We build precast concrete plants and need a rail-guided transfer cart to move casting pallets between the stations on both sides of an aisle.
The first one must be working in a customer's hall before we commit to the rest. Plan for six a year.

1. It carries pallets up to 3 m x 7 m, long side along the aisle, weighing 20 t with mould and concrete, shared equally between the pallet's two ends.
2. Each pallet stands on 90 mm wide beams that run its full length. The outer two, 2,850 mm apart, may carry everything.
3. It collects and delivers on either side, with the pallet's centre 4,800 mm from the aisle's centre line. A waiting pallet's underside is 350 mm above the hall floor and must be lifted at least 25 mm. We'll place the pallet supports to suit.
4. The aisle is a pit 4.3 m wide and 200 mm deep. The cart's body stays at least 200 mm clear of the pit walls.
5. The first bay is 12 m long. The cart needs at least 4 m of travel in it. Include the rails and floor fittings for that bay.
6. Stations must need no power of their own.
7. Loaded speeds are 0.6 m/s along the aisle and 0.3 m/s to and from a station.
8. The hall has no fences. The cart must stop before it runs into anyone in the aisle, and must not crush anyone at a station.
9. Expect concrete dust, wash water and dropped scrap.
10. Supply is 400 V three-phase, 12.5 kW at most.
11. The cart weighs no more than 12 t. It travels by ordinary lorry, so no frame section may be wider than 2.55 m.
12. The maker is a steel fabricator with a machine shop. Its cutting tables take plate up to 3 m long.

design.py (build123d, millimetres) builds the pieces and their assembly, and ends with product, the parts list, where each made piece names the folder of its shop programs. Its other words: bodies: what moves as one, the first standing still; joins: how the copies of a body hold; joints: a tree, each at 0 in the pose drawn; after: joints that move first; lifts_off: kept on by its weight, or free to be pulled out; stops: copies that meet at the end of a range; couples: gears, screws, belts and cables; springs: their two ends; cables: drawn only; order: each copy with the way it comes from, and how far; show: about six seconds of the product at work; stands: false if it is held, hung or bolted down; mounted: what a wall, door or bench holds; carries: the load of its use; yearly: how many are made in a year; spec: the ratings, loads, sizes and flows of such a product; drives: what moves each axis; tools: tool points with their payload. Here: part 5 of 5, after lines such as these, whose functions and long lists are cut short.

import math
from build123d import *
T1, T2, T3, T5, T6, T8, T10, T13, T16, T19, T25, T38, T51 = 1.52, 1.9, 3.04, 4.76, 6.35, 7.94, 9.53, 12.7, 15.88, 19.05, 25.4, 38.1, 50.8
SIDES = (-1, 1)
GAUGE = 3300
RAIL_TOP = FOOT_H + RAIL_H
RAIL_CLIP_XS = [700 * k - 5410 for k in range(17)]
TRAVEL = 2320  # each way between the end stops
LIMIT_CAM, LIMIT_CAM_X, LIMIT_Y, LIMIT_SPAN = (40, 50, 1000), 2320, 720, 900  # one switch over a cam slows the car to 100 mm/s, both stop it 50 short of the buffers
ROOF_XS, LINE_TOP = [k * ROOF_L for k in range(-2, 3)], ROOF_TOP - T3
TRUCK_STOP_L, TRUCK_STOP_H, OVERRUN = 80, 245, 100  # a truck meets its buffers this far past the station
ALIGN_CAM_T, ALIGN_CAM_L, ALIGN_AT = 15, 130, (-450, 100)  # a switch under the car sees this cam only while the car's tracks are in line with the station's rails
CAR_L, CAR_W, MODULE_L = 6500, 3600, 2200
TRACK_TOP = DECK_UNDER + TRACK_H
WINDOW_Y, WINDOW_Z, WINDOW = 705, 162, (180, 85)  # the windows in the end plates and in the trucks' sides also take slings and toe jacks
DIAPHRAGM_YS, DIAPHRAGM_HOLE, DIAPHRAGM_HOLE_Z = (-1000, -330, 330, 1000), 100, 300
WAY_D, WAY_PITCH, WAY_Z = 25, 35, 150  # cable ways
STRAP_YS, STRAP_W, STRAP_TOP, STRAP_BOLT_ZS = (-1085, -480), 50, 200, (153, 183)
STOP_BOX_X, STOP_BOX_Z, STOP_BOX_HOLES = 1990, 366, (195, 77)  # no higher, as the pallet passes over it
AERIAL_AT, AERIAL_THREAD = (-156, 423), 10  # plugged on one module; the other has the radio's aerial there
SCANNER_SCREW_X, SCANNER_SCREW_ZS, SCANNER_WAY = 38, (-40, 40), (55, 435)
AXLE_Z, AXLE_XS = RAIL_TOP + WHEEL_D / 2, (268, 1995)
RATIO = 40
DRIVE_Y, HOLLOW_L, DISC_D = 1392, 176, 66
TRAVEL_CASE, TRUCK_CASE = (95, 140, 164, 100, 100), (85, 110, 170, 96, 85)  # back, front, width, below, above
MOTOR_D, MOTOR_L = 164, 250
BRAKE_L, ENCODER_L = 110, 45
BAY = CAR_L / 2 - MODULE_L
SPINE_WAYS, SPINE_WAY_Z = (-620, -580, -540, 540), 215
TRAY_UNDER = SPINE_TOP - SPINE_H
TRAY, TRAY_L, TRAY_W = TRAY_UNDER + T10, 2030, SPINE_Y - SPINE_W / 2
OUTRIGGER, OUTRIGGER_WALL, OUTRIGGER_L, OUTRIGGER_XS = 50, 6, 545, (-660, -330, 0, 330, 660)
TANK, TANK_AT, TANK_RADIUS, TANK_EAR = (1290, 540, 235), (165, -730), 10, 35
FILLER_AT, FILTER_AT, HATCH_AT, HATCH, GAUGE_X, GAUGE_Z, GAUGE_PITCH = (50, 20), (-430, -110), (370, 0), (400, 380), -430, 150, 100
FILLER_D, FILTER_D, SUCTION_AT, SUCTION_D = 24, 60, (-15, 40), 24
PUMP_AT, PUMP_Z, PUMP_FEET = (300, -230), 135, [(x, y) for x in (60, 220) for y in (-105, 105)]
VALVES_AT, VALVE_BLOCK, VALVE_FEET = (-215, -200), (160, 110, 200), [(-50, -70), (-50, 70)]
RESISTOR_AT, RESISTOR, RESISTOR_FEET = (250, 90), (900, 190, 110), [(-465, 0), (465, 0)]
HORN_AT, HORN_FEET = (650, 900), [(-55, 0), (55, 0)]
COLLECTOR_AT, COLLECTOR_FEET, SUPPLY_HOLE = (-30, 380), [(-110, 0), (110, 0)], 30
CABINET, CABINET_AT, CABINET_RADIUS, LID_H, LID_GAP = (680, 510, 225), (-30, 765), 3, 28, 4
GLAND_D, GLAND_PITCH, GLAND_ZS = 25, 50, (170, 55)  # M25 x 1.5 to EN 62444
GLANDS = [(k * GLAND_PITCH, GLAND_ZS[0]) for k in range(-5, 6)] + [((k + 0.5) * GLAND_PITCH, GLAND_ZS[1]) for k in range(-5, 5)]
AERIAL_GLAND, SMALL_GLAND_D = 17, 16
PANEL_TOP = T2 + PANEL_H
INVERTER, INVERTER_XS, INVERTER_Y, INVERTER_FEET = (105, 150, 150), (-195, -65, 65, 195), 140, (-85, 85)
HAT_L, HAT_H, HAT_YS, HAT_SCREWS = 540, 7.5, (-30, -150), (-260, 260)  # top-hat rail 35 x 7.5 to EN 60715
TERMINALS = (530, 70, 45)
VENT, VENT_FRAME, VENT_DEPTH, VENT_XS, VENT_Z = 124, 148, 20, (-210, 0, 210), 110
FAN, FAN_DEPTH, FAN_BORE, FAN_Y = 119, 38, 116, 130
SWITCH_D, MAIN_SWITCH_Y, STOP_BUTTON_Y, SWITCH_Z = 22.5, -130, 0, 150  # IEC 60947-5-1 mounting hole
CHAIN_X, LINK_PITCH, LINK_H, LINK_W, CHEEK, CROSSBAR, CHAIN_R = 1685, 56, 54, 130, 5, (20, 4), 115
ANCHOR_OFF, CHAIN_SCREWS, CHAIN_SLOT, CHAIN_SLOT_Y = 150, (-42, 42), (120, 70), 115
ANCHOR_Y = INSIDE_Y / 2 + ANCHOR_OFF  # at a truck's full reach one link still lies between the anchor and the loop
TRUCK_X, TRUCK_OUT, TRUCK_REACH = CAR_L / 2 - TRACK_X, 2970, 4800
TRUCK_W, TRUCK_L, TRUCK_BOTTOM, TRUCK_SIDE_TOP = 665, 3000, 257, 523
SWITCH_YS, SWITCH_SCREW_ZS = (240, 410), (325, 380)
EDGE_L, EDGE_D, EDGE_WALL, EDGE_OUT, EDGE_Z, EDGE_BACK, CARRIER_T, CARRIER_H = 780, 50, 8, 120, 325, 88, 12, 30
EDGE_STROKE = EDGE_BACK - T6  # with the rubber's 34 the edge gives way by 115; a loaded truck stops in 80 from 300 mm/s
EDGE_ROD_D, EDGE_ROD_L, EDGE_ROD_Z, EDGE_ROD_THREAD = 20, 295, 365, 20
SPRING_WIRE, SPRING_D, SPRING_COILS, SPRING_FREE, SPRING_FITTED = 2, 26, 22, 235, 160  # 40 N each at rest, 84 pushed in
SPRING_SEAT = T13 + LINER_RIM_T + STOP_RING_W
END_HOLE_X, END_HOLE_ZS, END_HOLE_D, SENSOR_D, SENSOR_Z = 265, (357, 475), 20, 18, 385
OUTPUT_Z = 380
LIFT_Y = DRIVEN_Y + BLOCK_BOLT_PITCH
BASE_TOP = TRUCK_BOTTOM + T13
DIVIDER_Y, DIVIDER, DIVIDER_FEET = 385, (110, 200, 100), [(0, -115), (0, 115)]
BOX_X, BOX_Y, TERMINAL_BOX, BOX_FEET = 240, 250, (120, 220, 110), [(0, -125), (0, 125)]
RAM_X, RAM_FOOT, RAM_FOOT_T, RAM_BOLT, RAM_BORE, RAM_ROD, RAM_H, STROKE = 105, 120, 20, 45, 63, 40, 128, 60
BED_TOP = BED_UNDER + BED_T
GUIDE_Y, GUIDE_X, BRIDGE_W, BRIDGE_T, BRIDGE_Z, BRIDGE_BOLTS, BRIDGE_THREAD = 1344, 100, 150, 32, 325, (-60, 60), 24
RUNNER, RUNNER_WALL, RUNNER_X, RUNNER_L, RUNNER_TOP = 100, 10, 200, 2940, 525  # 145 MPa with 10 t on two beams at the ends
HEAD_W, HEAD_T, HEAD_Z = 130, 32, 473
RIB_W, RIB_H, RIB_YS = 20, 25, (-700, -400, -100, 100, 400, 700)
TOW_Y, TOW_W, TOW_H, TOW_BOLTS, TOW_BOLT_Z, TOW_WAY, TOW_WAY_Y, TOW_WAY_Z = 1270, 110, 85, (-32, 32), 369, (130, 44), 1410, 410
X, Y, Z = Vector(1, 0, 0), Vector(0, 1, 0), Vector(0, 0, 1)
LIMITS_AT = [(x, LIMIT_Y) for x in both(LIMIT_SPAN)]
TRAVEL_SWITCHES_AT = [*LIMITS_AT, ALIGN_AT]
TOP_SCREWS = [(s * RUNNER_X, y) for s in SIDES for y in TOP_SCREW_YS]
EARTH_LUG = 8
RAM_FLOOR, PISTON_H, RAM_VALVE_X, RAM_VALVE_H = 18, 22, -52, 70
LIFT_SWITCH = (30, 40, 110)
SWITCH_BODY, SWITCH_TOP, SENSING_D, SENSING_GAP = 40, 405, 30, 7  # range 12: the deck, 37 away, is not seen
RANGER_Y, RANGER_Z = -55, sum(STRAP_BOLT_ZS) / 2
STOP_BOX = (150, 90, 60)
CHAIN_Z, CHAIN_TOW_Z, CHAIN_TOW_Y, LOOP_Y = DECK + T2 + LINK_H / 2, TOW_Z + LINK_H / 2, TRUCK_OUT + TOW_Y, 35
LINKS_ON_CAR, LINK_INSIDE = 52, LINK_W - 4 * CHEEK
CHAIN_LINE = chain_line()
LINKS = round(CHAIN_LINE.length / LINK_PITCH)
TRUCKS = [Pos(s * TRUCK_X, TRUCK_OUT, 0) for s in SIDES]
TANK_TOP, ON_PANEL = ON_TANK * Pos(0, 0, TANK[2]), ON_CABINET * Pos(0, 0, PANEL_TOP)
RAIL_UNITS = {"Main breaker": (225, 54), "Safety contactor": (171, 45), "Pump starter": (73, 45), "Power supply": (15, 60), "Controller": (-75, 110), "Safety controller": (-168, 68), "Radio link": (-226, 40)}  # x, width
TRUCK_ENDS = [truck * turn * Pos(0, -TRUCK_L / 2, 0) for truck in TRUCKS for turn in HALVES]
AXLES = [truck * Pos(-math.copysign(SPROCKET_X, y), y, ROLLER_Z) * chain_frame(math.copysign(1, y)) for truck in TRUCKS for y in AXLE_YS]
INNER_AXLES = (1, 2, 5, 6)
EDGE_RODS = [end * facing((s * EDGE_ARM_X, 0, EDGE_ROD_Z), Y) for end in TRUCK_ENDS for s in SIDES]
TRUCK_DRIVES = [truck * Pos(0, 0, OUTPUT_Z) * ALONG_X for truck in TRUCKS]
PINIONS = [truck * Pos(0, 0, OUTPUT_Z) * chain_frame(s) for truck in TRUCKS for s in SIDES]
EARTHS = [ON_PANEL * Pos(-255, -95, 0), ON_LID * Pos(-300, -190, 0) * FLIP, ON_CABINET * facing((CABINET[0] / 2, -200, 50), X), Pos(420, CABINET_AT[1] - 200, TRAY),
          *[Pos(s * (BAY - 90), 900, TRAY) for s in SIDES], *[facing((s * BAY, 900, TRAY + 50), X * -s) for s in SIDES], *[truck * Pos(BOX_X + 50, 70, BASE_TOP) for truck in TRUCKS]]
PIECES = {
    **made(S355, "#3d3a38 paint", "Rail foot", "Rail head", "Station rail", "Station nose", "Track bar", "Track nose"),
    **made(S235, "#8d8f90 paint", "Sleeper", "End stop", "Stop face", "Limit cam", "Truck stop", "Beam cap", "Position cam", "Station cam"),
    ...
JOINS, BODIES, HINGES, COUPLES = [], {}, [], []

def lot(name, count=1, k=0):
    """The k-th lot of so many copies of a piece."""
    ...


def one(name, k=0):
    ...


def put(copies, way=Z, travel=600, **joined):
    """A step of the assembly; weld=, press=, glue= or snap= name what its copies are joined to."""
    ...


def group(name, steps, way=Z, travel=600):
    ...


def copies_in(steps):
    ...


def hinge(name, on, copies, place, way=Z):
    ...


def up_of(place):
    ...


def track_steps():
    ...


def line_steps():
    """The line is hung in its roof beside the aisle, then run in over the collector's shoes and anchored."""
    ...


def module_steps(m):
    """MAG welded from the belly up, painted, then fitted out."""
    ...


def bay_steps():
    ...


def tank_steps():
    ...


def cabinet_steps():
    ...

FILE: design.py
def axle_steps(k):
    """An inner axle has a second sprocket, for the chain from the gear unit. Bearings go into their blocks first, as on the car."""
    out, axle, truck = up_of(AXLES[k]), one("Truck axle", k), k // 4 + 1
    steps, turning = [put(axle)], [axle, *lot("Truck wheel", 2, k), *lot("Axle bearing inner", 2, k)]
    for hub in [k, len(AXLES) + INNER_AXLES.index(k)] if k in INNER_AXLES else [k]:
        key, sprocket, screw = (one(name, hub) for name in ("Axle key", "Axle sprocket", "Axle set screw"))
        steps += [put(key, Plane(AXLES[k]).x_dir, 40), put(sprocket, out, 320), put(screw, Plane(AXLES[k]).y_dir, 40)]
        turning += [key, sprocket, screw]
    for i, way in ((2 * k, out), (2 * k + 1, -out)):
        inner, outer, body = (one(name, i) for name in ("Axle bearing inner", "Axle bearing outer", "Bearing block"))
        steps += [put(one("Truck wheel", i), way, 150, press=axle), *group(f"axle bearing {i + 1}", [put(body), put([inner, outer], -way, 60)], way, 60)]
        JOINS.extend([[body, outer, "press"], [inner, axle, "press"]])
    hinge(f"axle {k + 1}", f"truck {truck}", turning, AXLES[k])
    if k in INNER_AXLES:
        rail = one("Station rail", 4 * (truck - 1) + 2)
        COUPLES.append({"follows": f"axle {k + 1}", "drive": f"truck {truck}", "friction": True, "between": [one("Truck wheel", 2 * k + (out.X > 0)), rail]})
    fixings = [put(lot(name, 2, i), way, 60) for i, way in ((2 * k, out), (2 * k + 1, -out)) for name in ("Block washer", "Block bolt")]
    return [*group(f"axle set {k + 1}", steps, -Z, 250), put(lot("Block shim", 2, k), -Z, 200), *fixings]


def edge_steps(i):
    """The rods are pushed in through liner, ring and spring; then the edge is bolted on with its arms."""
    inward, name = up_of(EDGE_RODS[2 * i]), f"edge {i + 1}"
    liners, (rods, rings, set_screws, springs, arms, bolts) = lot("Rod liner", 4, i), (lot(piece, 2, i) for piece in ("Edge rod", "Stop ring", "Ring set screw", "Edge spring", "Edge arm", "Edge bolt"))
    edge = [put(one("Safety edge", i)), put(arms, inward, 40), put(lot("Edge screw", 4, i), inward, 40)]
    BODIES[name] = copies_in(edge) + rods + rings + set_screws + bolts
    return [put(liners[::2], inward, 30, press=one("Truck end", i)), *[put(liner, -inward, 30, press=lug) for liner, lug in zip(liners[1::2], lot("Edge lug", 2, i))],
            put(rings), put(springs), put(rods, -inward, 250), put(set_screws, Z, 30), *group(name, edge, -inward, 100), put(bolts, -inward, 40)]

def truck_steps(t):
    truck, inward = f"truck {t + 1}", X * (1 - 2 * t)
    sides, ends, runners = lot("Truck side", 2, t), lot("Truck end", 2, t), lot("Runner", 2, t)
    steps = [put(one("Drive base", t)), put(sides, weld=one("Drive base", t)), put(lot("Cylinder bed", 2, t), weld=sides), put(ends, weld=sides), put(one("Earth stud", 8 + t), weld=one("Drive base", t))]
    for j in (0, 1):
        steps += [put(lot("Load bar", 2, 2 * t + j), weld=sides[j]), put([one("Edge lug", 4 * t + j), one("Edge lug", 4 * t + 3 - j)], weld=sides[j])]
    for k in range(4 * t, 4 * t + 4):
        steps += axle_steps(k)
    output, rotor = one("Output shaft", t), one("Truck rotor", t)
    gearmotor = [put([output, rotor, *(one(name, t) for name in ("Truck gear case", "Truck stator", "Truck brake", "Truck encoder"))]), put(lot("Gear foot screw", 4, t))]
    for j, s in enumerate(SIDES):
        i, bridge = 2 * t + j, one("Guide bridge", 2 * t + j)
        gearmotor += [put(one("Drive sprocket", i), X * s, 70), put(one("Drive set screw", i), Plane(PINIONS[i]).y_dir, 40),
                      *[{"put": [one(name, i)], "in_place": "threaded"} for name in ("Roller chain", "Coupling chain")]]
        inner, outer = INNER_AXLES[i], INNER_AXLES[i] + s
        COUPLES.append({"follows": f"output {t + 1}", "drive": f"axle {inner + 1}", "between": [one("Axle sprocket", len(AXLES) + i), one("Drive sprocket", i)], "belt": one("Roller chain", i)})
        COUPLES.append({"follows": f"axle {outer + 1}", "drive": f"axle {inner + 1}", "between": [one("Axle sprocket", outer), one("Axle sprocket", inner)], "belt": one("Coupling chain", i)})
        steps += [*group(f"bridge {i + 1}", [put(bridge), put(lot(("Slotted bush", "Guide bush")[j], 2, t), Z, 100, press=bridge)], -Z, 200), put(lot("Bridge shim", 2, i), -Z, 100),
                  put(lot("Bridge bolt", 2, 2 * i), -X, 60), put(lot("Bridge bolt", 2, 2 * i + 1), X, 60), put(one("Station sensor", i), Y * s, 100), put(one("Grommet", i), Y * s, 40), *edge_steps(i)]
    hinge(f"output {t + 1}", truck, [output, *lot("Drive sprocket", 2, t), *lot("Drive set screw", 2, t)], TRUCK_DRIVES[t], Y)
    hinge(f"truck rotor {t + 1}", truck, [rotor], TRUCK_DRIVES[t], X)
    COUPLES.append({"follows": f"truck rotor {t + 1}", "drive": f"output {t + 1}", "ratio": RATIO, "between": [rotor, output], "unit": True})
    rungs = lot("Lift head", 2, t) + lot("Guide head", 2, t) + lot("Top rib", len(RIB_YS), t)
    pins = [put(lot("Guide pin", 2, i), Z, 260, press=one("Guide head", i)) for i in (2 * t, 2 * t + 1)]
    frame = [put(runners[0]), put(rungs, weld=runners[0]), put(runners[1], X, 100, weld=rungs), *pins]
    top = [*group(f"lifting frame {t + 1}", frame), put(lot("Cage screw", 8, t)),
           *group(f"lifting top {t + 1}", [put(one("Lifting top", t)), put(lot("End skirt", 2, t), -Z, 100, weld=one("Lifting top", t))]), put(lot("Top screw", len(TOP_SCREWS), t))]
    rams = [[one(name, k) for name in ("Cylinder barrel", "Cylinder rod", "Cylinder saddle", "Saddle cage")] for k in range(4 * t, 4 * t + 4)]
    BODIES[f"top {t + 1}"] = copies_in(top) + [copy for ram in rams for copy in ram[1:]]
    gearmotor += [put(lot("Chain guard", 2, t)), put(lot("Guard screw", 4, t))]
    return [*steps, *gearmotor, *map(put, rams), put(lot("Cylinder screw", 16, t)),
            put([one("Flow divider", t), one("Terminal box", t), one("Lift switch", t)]), put(lot("Base screw", 4, t) + lot("Lift switch screw", 2, t)),
            put(lot("Limit switch", 2, t), -inward, 60), put(lot("Limit switch screw", 4, t), -inward, 70), put(one("Tow bracket", t), inward, 60), put(lot("Tow bolt", 2, t), inward, 40),
            put(one("Rating plate", 2 + t), -inward, 40, glue=sides[t]), *top]


CAR_STEPS = [
    *bay_steps(), put("Collector-1", -Z, 100), put(lot("Collector bolt", 2)),
    *group("tank", tank_steps()), put(lot("Tank bolt", 4)),
    put(["Pump unit-1", "Valve block-1", "Brake resistors-1", "Sounder-1", *lot("Travel switch", len(TRAVEL_SWITCHES_AT))]), put(lot("Tray screw", 16)),
    *group("cabinet", cabinet_steps()), put(lot("Cabinet screw", 4)), put(["Main switch-1", "Stop contacts-1"]), put(["Switch handle-1", "Stop button-1"], X, 60),
    *group("lid", [put("Cabinet lid-1"), put("Earth stud-2", -Z, 40, weld="Cabinet lid-1"), put("Lid gasket-1", -Z, 40, glue="Cabinet lid-1")]), put(lot("Lid screw", 2), -X, 30), put(lot("Lid screw", 2, 1), X, 30),
]
for m, s in enumerate(SIDES):
    CAR_STEPS += [*group(f"module {m + 1}", module_steps(m), X * s, 600), put(lot("Joint washer", 8, m), X * -s, 30), put(lot("Joint bolt", 8, m), X * -s, 70)]
    CAR_STEPS += [put(lot("Joint dowel", 2, k), X * -s, 70, press=[one("Joint plate", k), one("Rear plate", k)]) for k in (2 * m, 2 * m + 1)]
CAR_STEPS += [put(lot("Tread cover", 2)), put(lot("Cover screw", 4 * len(OUTRIGGER_XS)))]
TRUCK_STEPS = [truck_steps(t) for t in (0, 1)]
ORDER = [*track_steps(), *group("car", CAR_STEPS), *line_steps(), *group("truck 1", TRUCK_STEPS[0]), *group("truck 2", TRUCK_STEPS[1]),
         *[{"put": [one("Chain loop", t), one("Chain run", t)], "in_place": "threaded"} for t in (0, 1)],  # the energy chains are laid in and rolled out
         *[{"put": lot("Anchor screw", 2, t), "path": [[0, 0, 40], [0, 110, 0], [s * 200, 0, 0], [0, 0, 400]]} for t, s in enumerate(SIDES)],
         *[put(lot("Tow screw", 2, t), X * s, 30) for t, s in enumerate(SIDES)]]
MOVING = {copy for copies in BODIES.values() for copy in copies}
BODIES = {"track": lot("Rail foot", 4),
          "car": [c for c in copies_in(CAR_STEPS) if c not in MOVING] + lot("Chain loop", 2) + lot("Anchor screw", 4),
          **{f"truck {t + 1}": [c for c in copies_in(TRUCK_STEPS[t]) if c not in MOVING] + [one("Chain run", t), *lot("Tow screw", 2, t)] for t in (0, 1)}, **BODIES}

#
# 400 V three-phase, 32 A: conductor line > collector > main switch > breaker > two safety contactors in series, 4 x 6 mm2
#   fuses 16 A > two travel inverters, 4 kW (10 A peak) > each the two travel motors of one rail, and their brakes from the brake outputs; 4 x 2.5 + 2 x 1 mm2, screened
#   fuses 16 A > two truck inverters, 2.2 kW (6 A peak) > energy chain > terminal box > truck motors and brakes; 4 x 2.5 + 2 x 1 mm2, screened
#   the inverters' choppers > brake resistors; pump starter, 7 A > pump motor
# Earth: fourth pole > terminal strip > studs on the cabinet, its lid, the middle frame and both modules; earth core > terminal box > stud on each truck
# 24 V, 10 A: breaker > fuses 6 A > power supply > controller, safety controller, radio link, cabinet fan and all sensors
#   motor encoders > their inverters' encoder bus, looped through the two of one rail; those of the trucks through the control cable of the energy chain
#   distance sensor > controller's fieldbus; solenoid valves and sounder < controller's outputs; aerial > radio link
#   lift switch > terminal box > control cable > controller's input; reset buttons and jog switches > the stop boxes' leads > controller's inputs
#   scanners, safety edges, stop boxes and the cabinet's stop button > two channels of the safety controller, which opens both contactors; the brakes fall in
#   limit switches, station sensors and travel switches > safety controller > the inverters' safe torque off: the car travels only while all four limit switches
#     see the home cams, two travel switches hold it to creep speed near the end stops, and a truck leaves only while the third sees the alignment cam
#     and only toward a target that its sensor sees
#   The plant has the line's lockable isolator, and the emergency stops at hand height, which act through the radio link
# Oil, 120 bar: tank > pump > a 4/3 valve for each truck > two hoses in its energy chain; valve block > return pipe > filter > tank
#   up: thick hose > flow divider > four piston sides; down: thin hose > manifold > four rod sides, which also opens the load-holding valves
# Leads end in the plugs or glands that their units are sold with, and are tied down along their ways; neither is drawn
POWER, SIGNAL_LEAD, HOSE, WIRE, EARTH = "#3b3d40 rubber", "#55585c rubber", "black rubber", "#1e3f8f plastic", "#7fae2a plastic"
LANE_X, LANE_Z = 286, 434  # in a truck, cables run between a runner and the skirt, and change sides under the runners, beyond the outer axles
BEND = 3.2  # diameters


def way_point(body, point, heading):
    return [body, [round(v, 1) for v in point], [round(v, 3) + 0.0 for v in heading]]


def run(body, d, corners, at=Location()):
    """Points along straights between the corners, each corner rounded."""
    points = [(at * Pos(p)).position for p in corners]
    headings = [(b - a).normalized() for a, b in zip(points, points[1:])]
    through = [way_point(body, points[0], headings[0])]
    for corner, before, after in zip(points[1:], headings, headings[1:]):
        reach = BEND * d * math.tan(math.radians(before.get_angle(after)) / 2)
        through += [way_point(body, corner - before * reach, before), way_point(body, corner + after * reach, after)]
    return through + [way_point(body, points[-1], headings[-1])]


def cable(d, finish, corners, body="car", at=Location()):
    return {"d": d, "finish": finish, "through": run(body, d, corners, at)}


def from_gland(k, lane):
    """From the terminal strip out of the k-th gland and down to a lane across the tray."""
    x, z, strip = CABINET_AT[0] + GLANDS[k][0], TRAY + GLANDS[k][1], CABINET_AT[1] + HAT_YS[1]
    if GLANDS[k][1] == GLAND_ZS[1]:
        return [(x, strip - TERMINALS[1] / 2, z), (x, lane, z)]
    return [(x, strip, TRAY + PANEL_TOP + HAT_H + TERMINALS[2]), (x, strip, z), (x, lane, z), (x, lane, WAY_Z)]


def onward(corners, *moves):
    """More corners, each given by the coordinates that change."""
    corners = list(corners)
    for move in moves:
        corners.append(tuple(move.get(axis, old) for axis, old in zip("xyz", corners[-1])))
    return corners


def through_chain(t, lane, d, finish, start, finish_at):
    """Into the inner beam, up through the deck, along the energy chain and into the truck."""
    s, truck = SIDES[t], f"truck {t + 1}"
    x, window = s * (CAR_L / 2 - CHAIN_X + 33 - 22 * lane), TOW_WAY_Y - 30 + 22 * lane
    hole = WINDOW_Y + (2, 1, -1, -2)[lane] * WAY_PITCH
    on_car = onward(start, dict(y=hole), dict(x=x), dict(y=ANCHOR_Y + CHAIN_SLOT_Y), dict(z=CHAIN_Z + 4), dict(y=ANCHOR_Y))
    links = [way_point("car" if k < LINKS_ON_CAR else truck, (x, *tuple(CHAIN_LINE @ (k / LINKS))[:2]), (0, *tuple(CHAIN_LINE % (k / LINKS))[:2])) for k in range(1, LINKS, 2) if 14 < k < 29 or k % 8 == 1]
    on_truck = onward([(x - s * TRUCK_X, TOW_Y, CHAIN_TOW_Z)], dict(y=window), dict(x=-s * 375, z=TOW_WAY_Z), *finish_at(s, lane % 2))
    return {"d": d, "finish": finish, "through": run("car", d, on_car) + links + run(truck, d, on_truck, TRUCKS[t])}


def car_cables():
    valves, pump, tank, motor = Vector(*VALVES_AT, TRAY), Vector(*PUMP_AT, TRAY + PUMP_Z), Vector(*TANK_AT, TRAY), AXLE_XS[1] - CAR_L / 2 + TRAVEL_CASE[1]
    left, right, filter_y = valves.X - VALVE_BLOCK[0] / 2, valves.X + VALVE_BLOCK[0] / 2, tank.Y + FILTER_AT[1] + 65
    to_box = lambda s, k: [dict(x=LANE_X - s * (9 - 18 * k)), dict(y=1310), dict(y=1230, z=LANE_Z), dict(y=620), dict(y=440, z=340), dict(y=BOX_Y + TERMINAL_BOX[1] / 2)]
    to_divider = lambda s, k: [dict(x=-s * 150), dict(x=-s * (57 - 22 * k), z=LANE_Z), dict(y=1290), dict(x=-s * (14 - 28 * k), y=1180), dict(y=660), dict(y=540, z=350), dict(y=DIVIDER_Y + DIVIDER[1] / 2)]
    to_stop_box = lambda s, t: [dict(y=t * 1700), dict(x=s * (BAY - 5)), dict(y=t * (CAR_W / 2 + 35)), dict(z=STOP_BOX_Z), dict(x=s * (CAR_L / 2 - STOP_BOX_X - STOP_BOX[0] / 2))]
    radio = tuple((ON_PANEL * Pos(RAIL_UNITS["Radio link"][0], HAT_YS[0] - 12, HAT_H + 100)).position)
    aerial_gland, encoder, on_tray = from_gland(AERIAL_GLAND, 315), motor + MOTOR_L + BRAKE_L + ENCODER_L, TRAY + 8
    cables = [
        cable(16, POWER, onward(from_gland(5, COLLECTOR_AT[1])[:-1], dict(z=TRAY_UNDER))),
        cable(14, POWER, onward(from_gland(6, 280)[:-1], dict(z=190), dict(y=RESISTOR_AT[1] + RESISTOR[1] / 2))),
        cable(14, POWER, onward(from_gland(7, 300)[:-1], dict(z=180), dict(x=810), dict(y=pump.Y + 120), dict(z=pump.Z + 25), dict(x=pump.X + 200))),
        cable(9, SIGNAL_LEAD, onward(from_gland(14, 240), dict(x=valves.X + 10), dict(y=valves.Y + VALVE_BLOCK[1] / 2))),
        cable(9, SIGNAL_LEAD, onward(from_gland(19, 438), dict(x=HORN_AT[0]), dict(y=HORN_AT[1] - 40))),
        cable(9, SIGNAL_LEAD, onward(from_gland(18, 330), dict(x=730), dict(y=WINDOW_Y), dict(x=850), dict(x=950, z=WAY_Z + 6), dict(x=CAR_L / 2 + 60), dict(y=35 - STRAP_YS[1] - RANGER_Y))),
        cable(5, POWER, onward([radio], dict(z=TRAY + 185), dict(x=aerial_gland[0][0]), dict(y=CABINET_AT[1] - 215), dict(z=aerial_gland[0][2]), dict(y=315), dict(x=745), dict(y=WINDOW_Y - 8.5), dict(x=850),
                               dict(x=950, z=WAY_Z + 1), dict(x=CAR_L / 2 - AXLE_XS[0] - 15), dict(y=450, z=DIAPHRAGM_HOLE_Z), dict(y=280), dict(y=-AERIAL_AT[0], z=AERIAL_AT[1]), dict(x=CAR_L / 2))),
        cable(9, SIGNAL_LEAD, onward(from_gland(16, 440), dict(y=370, z=on_tray), dict(y=255), dict(x=880), dict(y=-900), dict(y=-1010, z=SPINE_WAY_Z), dict(y=-1060), dict(x=SPINE_WAYS[3]), *to_stop_box(1, -1))),
        cable(9, SIGNAL_LEAD, onward(from_gland(15, 440), dict(y=370, z=on_tray), dict(y=300), dict(x=LIMITS_AT[0][0]), dict(y=480), dict(y=600, z=TRAY + 35), dict(y=LIMIT_Y - SWITCH_BODY / 2))),
        cable(9, SIGNAL_LEAD, onward([(LIMITS_AT[0][0], LIMIT_Y + SWITCH_BODY / 2, TRAY + 35)], dict(y=1100), dict(x=LIMITS_AT[1][0]), dict(y=LIMIT_Y + SWITCH_BODY / 2))),
        cable(9, SIGNAL_LEAD, onward([(LIMITS_AT[0][0] - SWITCH_BODY / 2, LIMIT_Y, TRAY + 35)], dict(x=LIMITS_AT[0][0] - 65), dict(y=600), dict(y=480, z=on_tray), dict(y=280), dict(y=180, z=TRAY + 35),
                                     dict(y=ALIGN_AT[1]), dict(x=ALIGN_AT[0] - SWITCH_BODY / 2))),
        cable(22, HOSE, onward([(tank.X + SUCTION_AT[0], tank.Y + TANK[1] / 2 + 10, TRAY + SUCTION_AT[1])], dict(y=pump.Y - 153), dict(y=pump.Y - 98, z=pump.Z), dict(y=pump.Y - 45))),
        cable(18, HOSE, [(pump.X - 200, pump.Y, pump.Z), (right, pump.Y, pump.Z)]),
        cable(18, "zinc steel", onward([(tank.X + FILTER_AT[0], valves.Y, TRAY + VALVE_BLOCK[2])], dict(z=TRAY + TANK[2] + 27), dict(y=filter_y))),
    ]
    for t, s in enumerate(SIDES):
        hoses = [[(left, valves.Y + 30 - 30 * k, WAY_Z)] if s < 0 else onward([(right, valves.Y + 25 - 30 * k, WAY_Z)], dict(x=25 * k - 40), dict(y=-35 - 25 * k)) for k in (0, 1)]
        flank, plugs = s * (CAR_L / 2 - AXLE_XS[0]), s * (DRIVE_Y + 115)
        cables += [
            through_chain(t, 0, 16, POWER, onward(from_gland((1, 10)[t], 400), dict(x=s * 680)), to_box),
            through_chain(t, 1, 14, SIGNAL_LEAD, onward(from_gland((2, 9)[t], 380), dict(x=s * 700)), to_box),
            through_chain(t, 2, 12, HOSE, onward(hoses[0], dict(x=s * 750)), to_divider),
            through_chain(t, 3, 16, HOSE, onward(hoses[1], dict(x=s * 775)), to_divider),
            cable(10, SIGNAL_LEAD, onward(from_gland((3, 8)[t], 360), dict(x=s * 720), dict(y=WINDOW_Y, z=WAY_Z - 5), dict(x=flank), dict(y=450, z=DIAPHRAGM_HOLE_Z), dict(y=200),
                                          dict(y=-s * SCANNER_WAY[0], z=SCANNER_WAY[1]), dict(x=s * (CAR_L / 2 + 30)))),
            cable(9, SIGNAL_LEAD, onward(from_gland((11, 20)[t], 448), dict(x=SPINE_WAYS[2 + t]), dict(y=950), dict(y=1080, z=SPINE_WAY_Z), *to_stop_box(s, 1))),
            cable(16, POWER, onward(from_gland((4, 0)[t], (340, 420)[t]), dict(x=SPINE_WAYS[1]), dict(y=(150, 950)[t]), dict(y=(0, 1080)[t], z=SPINE_WAY_Z), dict(y=plugs), dict(x=motor + 220))),
            cable(9, SIGNAL_LEAD, onward(from_gland((13, 12)[t], (300, 438)[t]), dict(x=SPINE_WAYS[0]), dict(y=(150, 950)[t]), dict(y=(0, 1080)[t], z=SPINE_WAY_Z), dict(y=s * DRIVE_Y), dict(x=encoder))),
            cable(16, POWER, [(end * (motor + 220), plugs, AXLE_Z - 35) for end in SIDES]),
            cable(9, SIGNAL_LEAD, [(end * encoder, s * DRIVE_Y, AXLE_Z - 15) for end in SIDES]),
            *[cable(6, POWER, onward([(end * (motor + 220), plugs, AXLE_Z - 12)], dict(x=end * (motor + MOTOR_L + 40)), dict(y=s * (DRIVE_Y + MOTOR_D / 2 - 1)))) for end in SIDES],
        ]
    return cables


def cabinet_wires():
    """Bows of wire between the units on the mounting panel."""
    tops = {name: (x, HAT_YS[0], HAT_H + 100) for name, (x, _) in RAIL_UNITS.items()}
    tops["Second contactor"] = (RAIL_UNITS["Safety contactor"][0] - RAIL_UNITS["Safety contactor"][1] - 4, HAT_YS[0], HAT_H + 100)
    tops |= {k: (x, INVERTER_Y - 50, INVERTER[2]) for k, x in enumerate(INVERTER_XS)}
    tops |= {name: (CABINET[0] / 2 - 30, y, SWITCH_Z - PANEL_TOP + 35) for name, y in (("Main switch", MAIN_SWITCH_Y), ("Stop contacts", STOP_BUTTON_Y))}
    tops |= {name: (x, HAT_YS[1] - 8, HAT_H + TERMINALS[2]) for name, x in (("Supply fuses", 200), ("Inverter fuses", 100))}
    pairs = [("Main switch", "Main breaker"), ("Main breaker", "Safety contactor"), ("Safety contactor", "Second contactor"), ("Main breaker", "Supply fuses"), ("Supply fuses", "Power supply"),
             ("Second contactor", "Inverter fuses"), ("Second contactor", "Pump starter"),
             ("Power supply", "Controller"), ("Controller", "Safety controller"), ("Safety controller", "Radio link"), ("Stop contacts", "Safety controller"), ("Safety controller", "Safety contactor"),
             ("Safety controller", "Second contactor"),
             *[(source, k) for source in ("Inverter fuses", "Controller") for k in range(4)]]
    ends = [(tops[a], tops[b]) for a, b in pairs]
    ends += [(tops[name], (min(tops[name][0], TERMINALS[0] / 2 - 10), HAT_YS[1] + 8, HAT_H + TERMINALS[2])) for name in ("Main switch", "Pump starter", "Controller", "Safety controller", *range(4))]
    bows = [[a, (*a[:2], 172 + 6 * (k % 3)), (*b[:2], 172 + 6 * (k % 3)), b] for k, (a, b) in enumerate(ends)]
    to_fan = onward([tops["Power supply"]], dict(z=172), dict(y=50), dict(x=CABINET[0] / 2 - 22), dict(y=FAN_Y), dict(z=VENT_Z + FAN / 2 - PANEL_TOP))
    return [cable(6, WIRE, corners, at=ON_PANEL) for corners in (*bows, to_fan)]


def earth_leads():
    panel, lid, box, tray, *frames = [tuple((at * Pos(0, 0, EARTH_LUG)).position) for at in EARTHS[:8]]
    strip = tuple((ON_PANEL * Pos(-255, HAT_YS[1], HAT_H + TERMINALS[2])).position)
    leads = [onward([strip], dict(z=strip[2] + 25), dict(y=panel[1]), dict(z=panel[2])),
             onward([panel], dict(x=lid[0]), dict(y=100 + panel[1], z=panel[2] + 70), dict(y=lid[1], z=lid[2] - 50), dict(z=lid[2])),
             *[onward([wall], dict(x=floor[0]), dict(z=floor[2])) for wall, floor in ((box, tray), *zip(frames[2:], frames[:2]))]]
    return [cable(5, EARTH, corners) for corners in leads]


def truck_cables(t):
    s, truck, lid, near, motor = SIDES[t], f"truck {t + 1}", BASE_TOP + TERMINAL_BOX[2], BOX_Y - TERMINAL_BOX[1] / 2, -TRUCK_CASE[1]
    drop = lambda y: [dict(y=y), dict(z=lid)]
    under_runner = [dict(x=140, z=SENSOR_Z + 8), dict(x=END_HOLE_X)]
    runs = [
        (14, POWER, onward([(BOX_X - 40, near, 350)], dict(y=motor - 165), dict(x=MOTOR_D / 2 + 50))),
        (8, SIGNAL_LEAD, onward([(BOX_X - 10, near, 350)], dict(y=-580), dict(x=0, z=OUTPUT_Z), dict(y=motor - MOTOR_L - BRAKE_L - ENCODER_L))),
        (6, POWER, onward([(110, motor - 220, OUTPUT_Z)], dict(y=motor - MOTOR_L - 40), dict(x=MOTOR_D / 2))),
        *[(6, SIGNAL_LEAD, onward([(0, end * (TRUCK_L / 2 - 45), SENSOR_Z)], dict(y=end * 1410), *under_runner, dict(y=end * 1355), dict(y=end * 1295, z=LANE_Z + 26), *drop(235 + 70 * end))) for end in SIDES],
        (6, SIGNAL_LEAD, onward([(0, GUIDE_Y - LIFT_SWITCH[1] / 2, SENSOR_Z)], dict(y=1280), *under_runner, dict(y=1245), dict(y=1190, z=LANE_Z + 14), *drop(330))),
        (5, EARTH, onward([(BOX_X + 50, near, BASE_TOP + 50)], dict(y=70), dict(z=BASE_TOP + EARTH_LUG))),
    ]
    for k, (y, window, entry) in enumerate(zip(SWITCH_YS, (110, 480), (170, 280))):
        lane = LANE_X + 10 - 10 * k
        lead = onward([(s * (TRUCK_W + SWITCH_BODY) / 2, y, SWITCH_TOP + 12)], dict(z=LANE_Z + 6), dict(y=window), dict(x=s * lane))
        across = [dict(y=-1205), dict(y=-1245, z=TOW_WAY_Z), dict(y=12 * k - 1287), dict(x=lane), dict(y=-1245), dict(y=-1205, z=LANE_Z + 6)]
        runs.append((6, HOSE, onward(lead, *across * (s < 0), *drop(entry))))
    for end in SIDES:
        for side in SIDES:
            for k in (0, 1):
                port, valve, height = [(side * (20 + 18 * k), DIVIDER_Y + end * 75, BASE_TOP + DIVIDER[2])], side * (RAM_X + RAM_VALVE_X - 2), 442 + 16 * k
                over = [dict(z=490), dict(y=-640), dict(x=valve, y=-800, z=height)] if end < 0 else [dict(z=height), dict(x=valve, y=800)]
                runs.append((12, HOSE, onward(port, *over, dict(y=end * (LIFT_Y + SIDES[k] * 14)), dict(z=BED_TOP + RAM_VALVE_H))))
    cables = [cable(d, finish, corners, truck, TRUCKS[t]) for d, finish, corners in runs]
    for j, end in enumerate(SIDES):
        # A safety edge's lead bows from its carrier rail to the grommet, and follows the edge's stroke
        carrier = TRUCKS[t] * Pos(end * END_HOLE_X, end * (TRUCK_L / 2 + EDGE_BACK + CARRIER_T / 2), EDGE_Z + CARRIER_H / 2)
        across = [dict(y=-1455), dict(y=-1415, z=TOW_WAY_Z), dict(y=-1380), dict(x=LANE_X - 10), dict(y=-1345), dict(y=-1295, z=LANE_Z + 26)]
        inside = onward([(end * END_HOLE_X, end * (TRUCK_L / 2 + 10), END_HOLE_ZS[1])], *across * (end < 0), *drop(225 + 55 * end))
        cables.append({"d": 6, "finish": HOSE, "through": [way_point(f"edge {2 * t + j + 1}", carrier.position, Z), *run(truck, 6, inside, TRUCKS[t])]})
    return cables


CABLES = [*car_cables(), *cabinet_wires(), *earth_leads(), *truck_cables(0), *truck_cables(1)]

HOME = {"truck 1": -TRUCK_OUT, "truck 2": -TRUCK_OUT}
TRUCK_LIMITS = [s * (TRUCK_REACH + OVERRUN) - TRUCK_OUT for s in SIDES]
product = {
    "name": "Central transfer car with two cross-lifting trucks",
    "yearly": 6,
    "pieces": PIECES,
    "bodies": BODIES,
    # Every screw and set screw also goes in with thread locker
    "joins": JOINS,
    "joints": [
        # The controller lets the car travel only with both trucks on their home cams, and the trucks only at a station
        {"name": "travel", "type": "slide", "on": "track", "moves": "car", "at": [0, -GAUGE / 2, RAIL_TOP], "axis": [1, 0, 0], "range": [-TRAVEL, TRAVEL], "after": HOME, "lifts_off": True},
        *[{"name": f"truck {t + 1}", "type": "slide", "on": "car", "moves": f"truck {t + 1}", "at": [s * TRUCK_X, TRUCK_OUT, TRACK_TOP], "axis": [0, 1, 0],
           "range": TRUCK_LIMITS, "lifts_off": True} for t, s in enumerate(SIDES)],
        *[{"name": f"lift {t + 1}", "type": "slide", "on": f"truck {t + 1}", "moves": f"top {t + 1}", "at": [s * TRUCK_X, TRUCK_OUT, HEAD_Z], "axis": [0, 0, 1], "range": [0, STROKE]} for t, s in enumerate(SIDES)],
        *[{"name": f"edge {i + 1}", "type": "slide", "on": f"truck {i // 2 + 1}", "moves": f"edge {i + 1}", "at": list((end * Pos(0, 0, EDGE_ROD_Z)).position), "axis": [0, 1 - 2 * (i % 2), 0],
           "range": [0, EDGE_STROKE]} for i, end in enumerate(TRUCK_ENDS)],
        *HINGES,
    ],
    "stops": [
        *[{"joint": "travel", "at": s * TRAVEL, "between": [one("Buffer", 3 * m), one("Stop face", m)]} for m, s in enumerate(SIDES)],
        *[{"joint": f"truck {i // 2 + 1}", "at": TRUCK_LIMITS[i % 2], "between": [one("Truck end", i), one("Stop buffer", 2 * i)]} for i in range(4)],
        *[{"joint": f"edge {i + 1}", "at": 0, "between": [one("Stop ring", 2 * i), one("Rod liner", 4 * i)]} for i in range(4)],
        *[{"joint": f"edge {i + 1}", "at": EDGE_STROKE, "between": [one("Edge arm", 2 * i), one("Truck end", i)]} for i in range(4)],
        *[{"joint": f"lift {t + 1}", "at": at, "between": [one("Cylinder rod", 4 * t), one("Cylinder barrel", 4 * t)]} for t in (0, 1) for at in (0, STROKE)],
    ],
    "springs": [{"copy": one("Edge spring", k), "from": [f"edge {k // 2 + 1}", list((at * Pos(0, 0, SPRING_SEAT)).position)],
                 "to": [f"truck {k // 4 + 1}", list((at * Pos(0, 0, SPRING_SEAT + SPRING_FITTED)).position)]} for k, at in enumerate(EDGE_RODS)],
    "couples": COUPLES,
    # Travel: 4 x 9.9 Nm x 40 x 0.95 on wheels of 315. Truck: 9.9 Nm x 40 x 0.9 on wheels of 160. Lift: four bores of 63 at 90 bar, relief at 120.
    "drives": [
        {"joint": "travel", "by": ["Travel stator-1", "Travel rotor-1"], "rated": 9500, "peak": 14000, "speed": 600, "brake": True},
        *[{"joint": f"truck {t + 1}", "by": [one("Truck stator", t), one("Truck rotor", t)], "rated": 4400, "peak": 6600, "speed": 300, "brake": True} for t in (0, 1)],
        *[{"joint": f"lift {t + 1}", "by": [one("Cylinder barrel", 4 * t), one("Cylinder rod", 4 * t)], "rated": 112000, "peak": 149000, "speed": 10, "brake": True} for t in (0, 1)],
    ],
    "tools": [{"on": one("Lifting top", t), "at": [s * TRUCK_X, TRUCK_OUT, RUNNER_TOP + T5], "payload_kg": 10000} for t, s in enumerate(SIDES)],
    # The pallet's beams lie across the trucks and bear on the runners through the top plates.
    "carries": [{"on": lot("Runner", 2, t), "newtons": 98000} for t in (0, 1)],
    "cables": CABLES,
    "order": ORDER,
    "show": [
        {"move": {"truck 1": TRUCK_REACH - TRUCK_OUT, "truck 2": TRUCK_REACH - TRUCK_OUT}, "seconds": 1},
        {"move": {"lift 1": STROKE, "lift 2": STROKE}, "seconds": 0.7},
        {"move": HOME, "seconds": 1.8},
        {"move": {"travel": -TRAVEL + 100}, "seconds": 1.2},
        {"move": {"travel": 0}, "seconds": 1.2},
        {"move": {"truck 1": -TRUCK_REACH - TRUCK_OUT, "truck 2": -TRUCK_REACH - TRUCK_OUT}, "seconds": 1.8},
        {"move": {"lift 1": 0, "lift 2": 0}, "seconds": 0.7},
    ],
    "stands": False,
    # The hall floor, 200 above the bed, also bears the station rails along their whole length
    "mounted": [*lot("Rail foot", 4), *lot("Rail clip", 4 * len(RAIL_CLIP_XS)), *lot("Duct cover", 2), *lot("Line roof", len(ROOF_XS)), *lot("Limit cam", 2), *lot("Sleeper", 20), "Reflector-1"],
    "spec": {"grams": 12_200_000, "volts": 400, "watts": 12500},
}
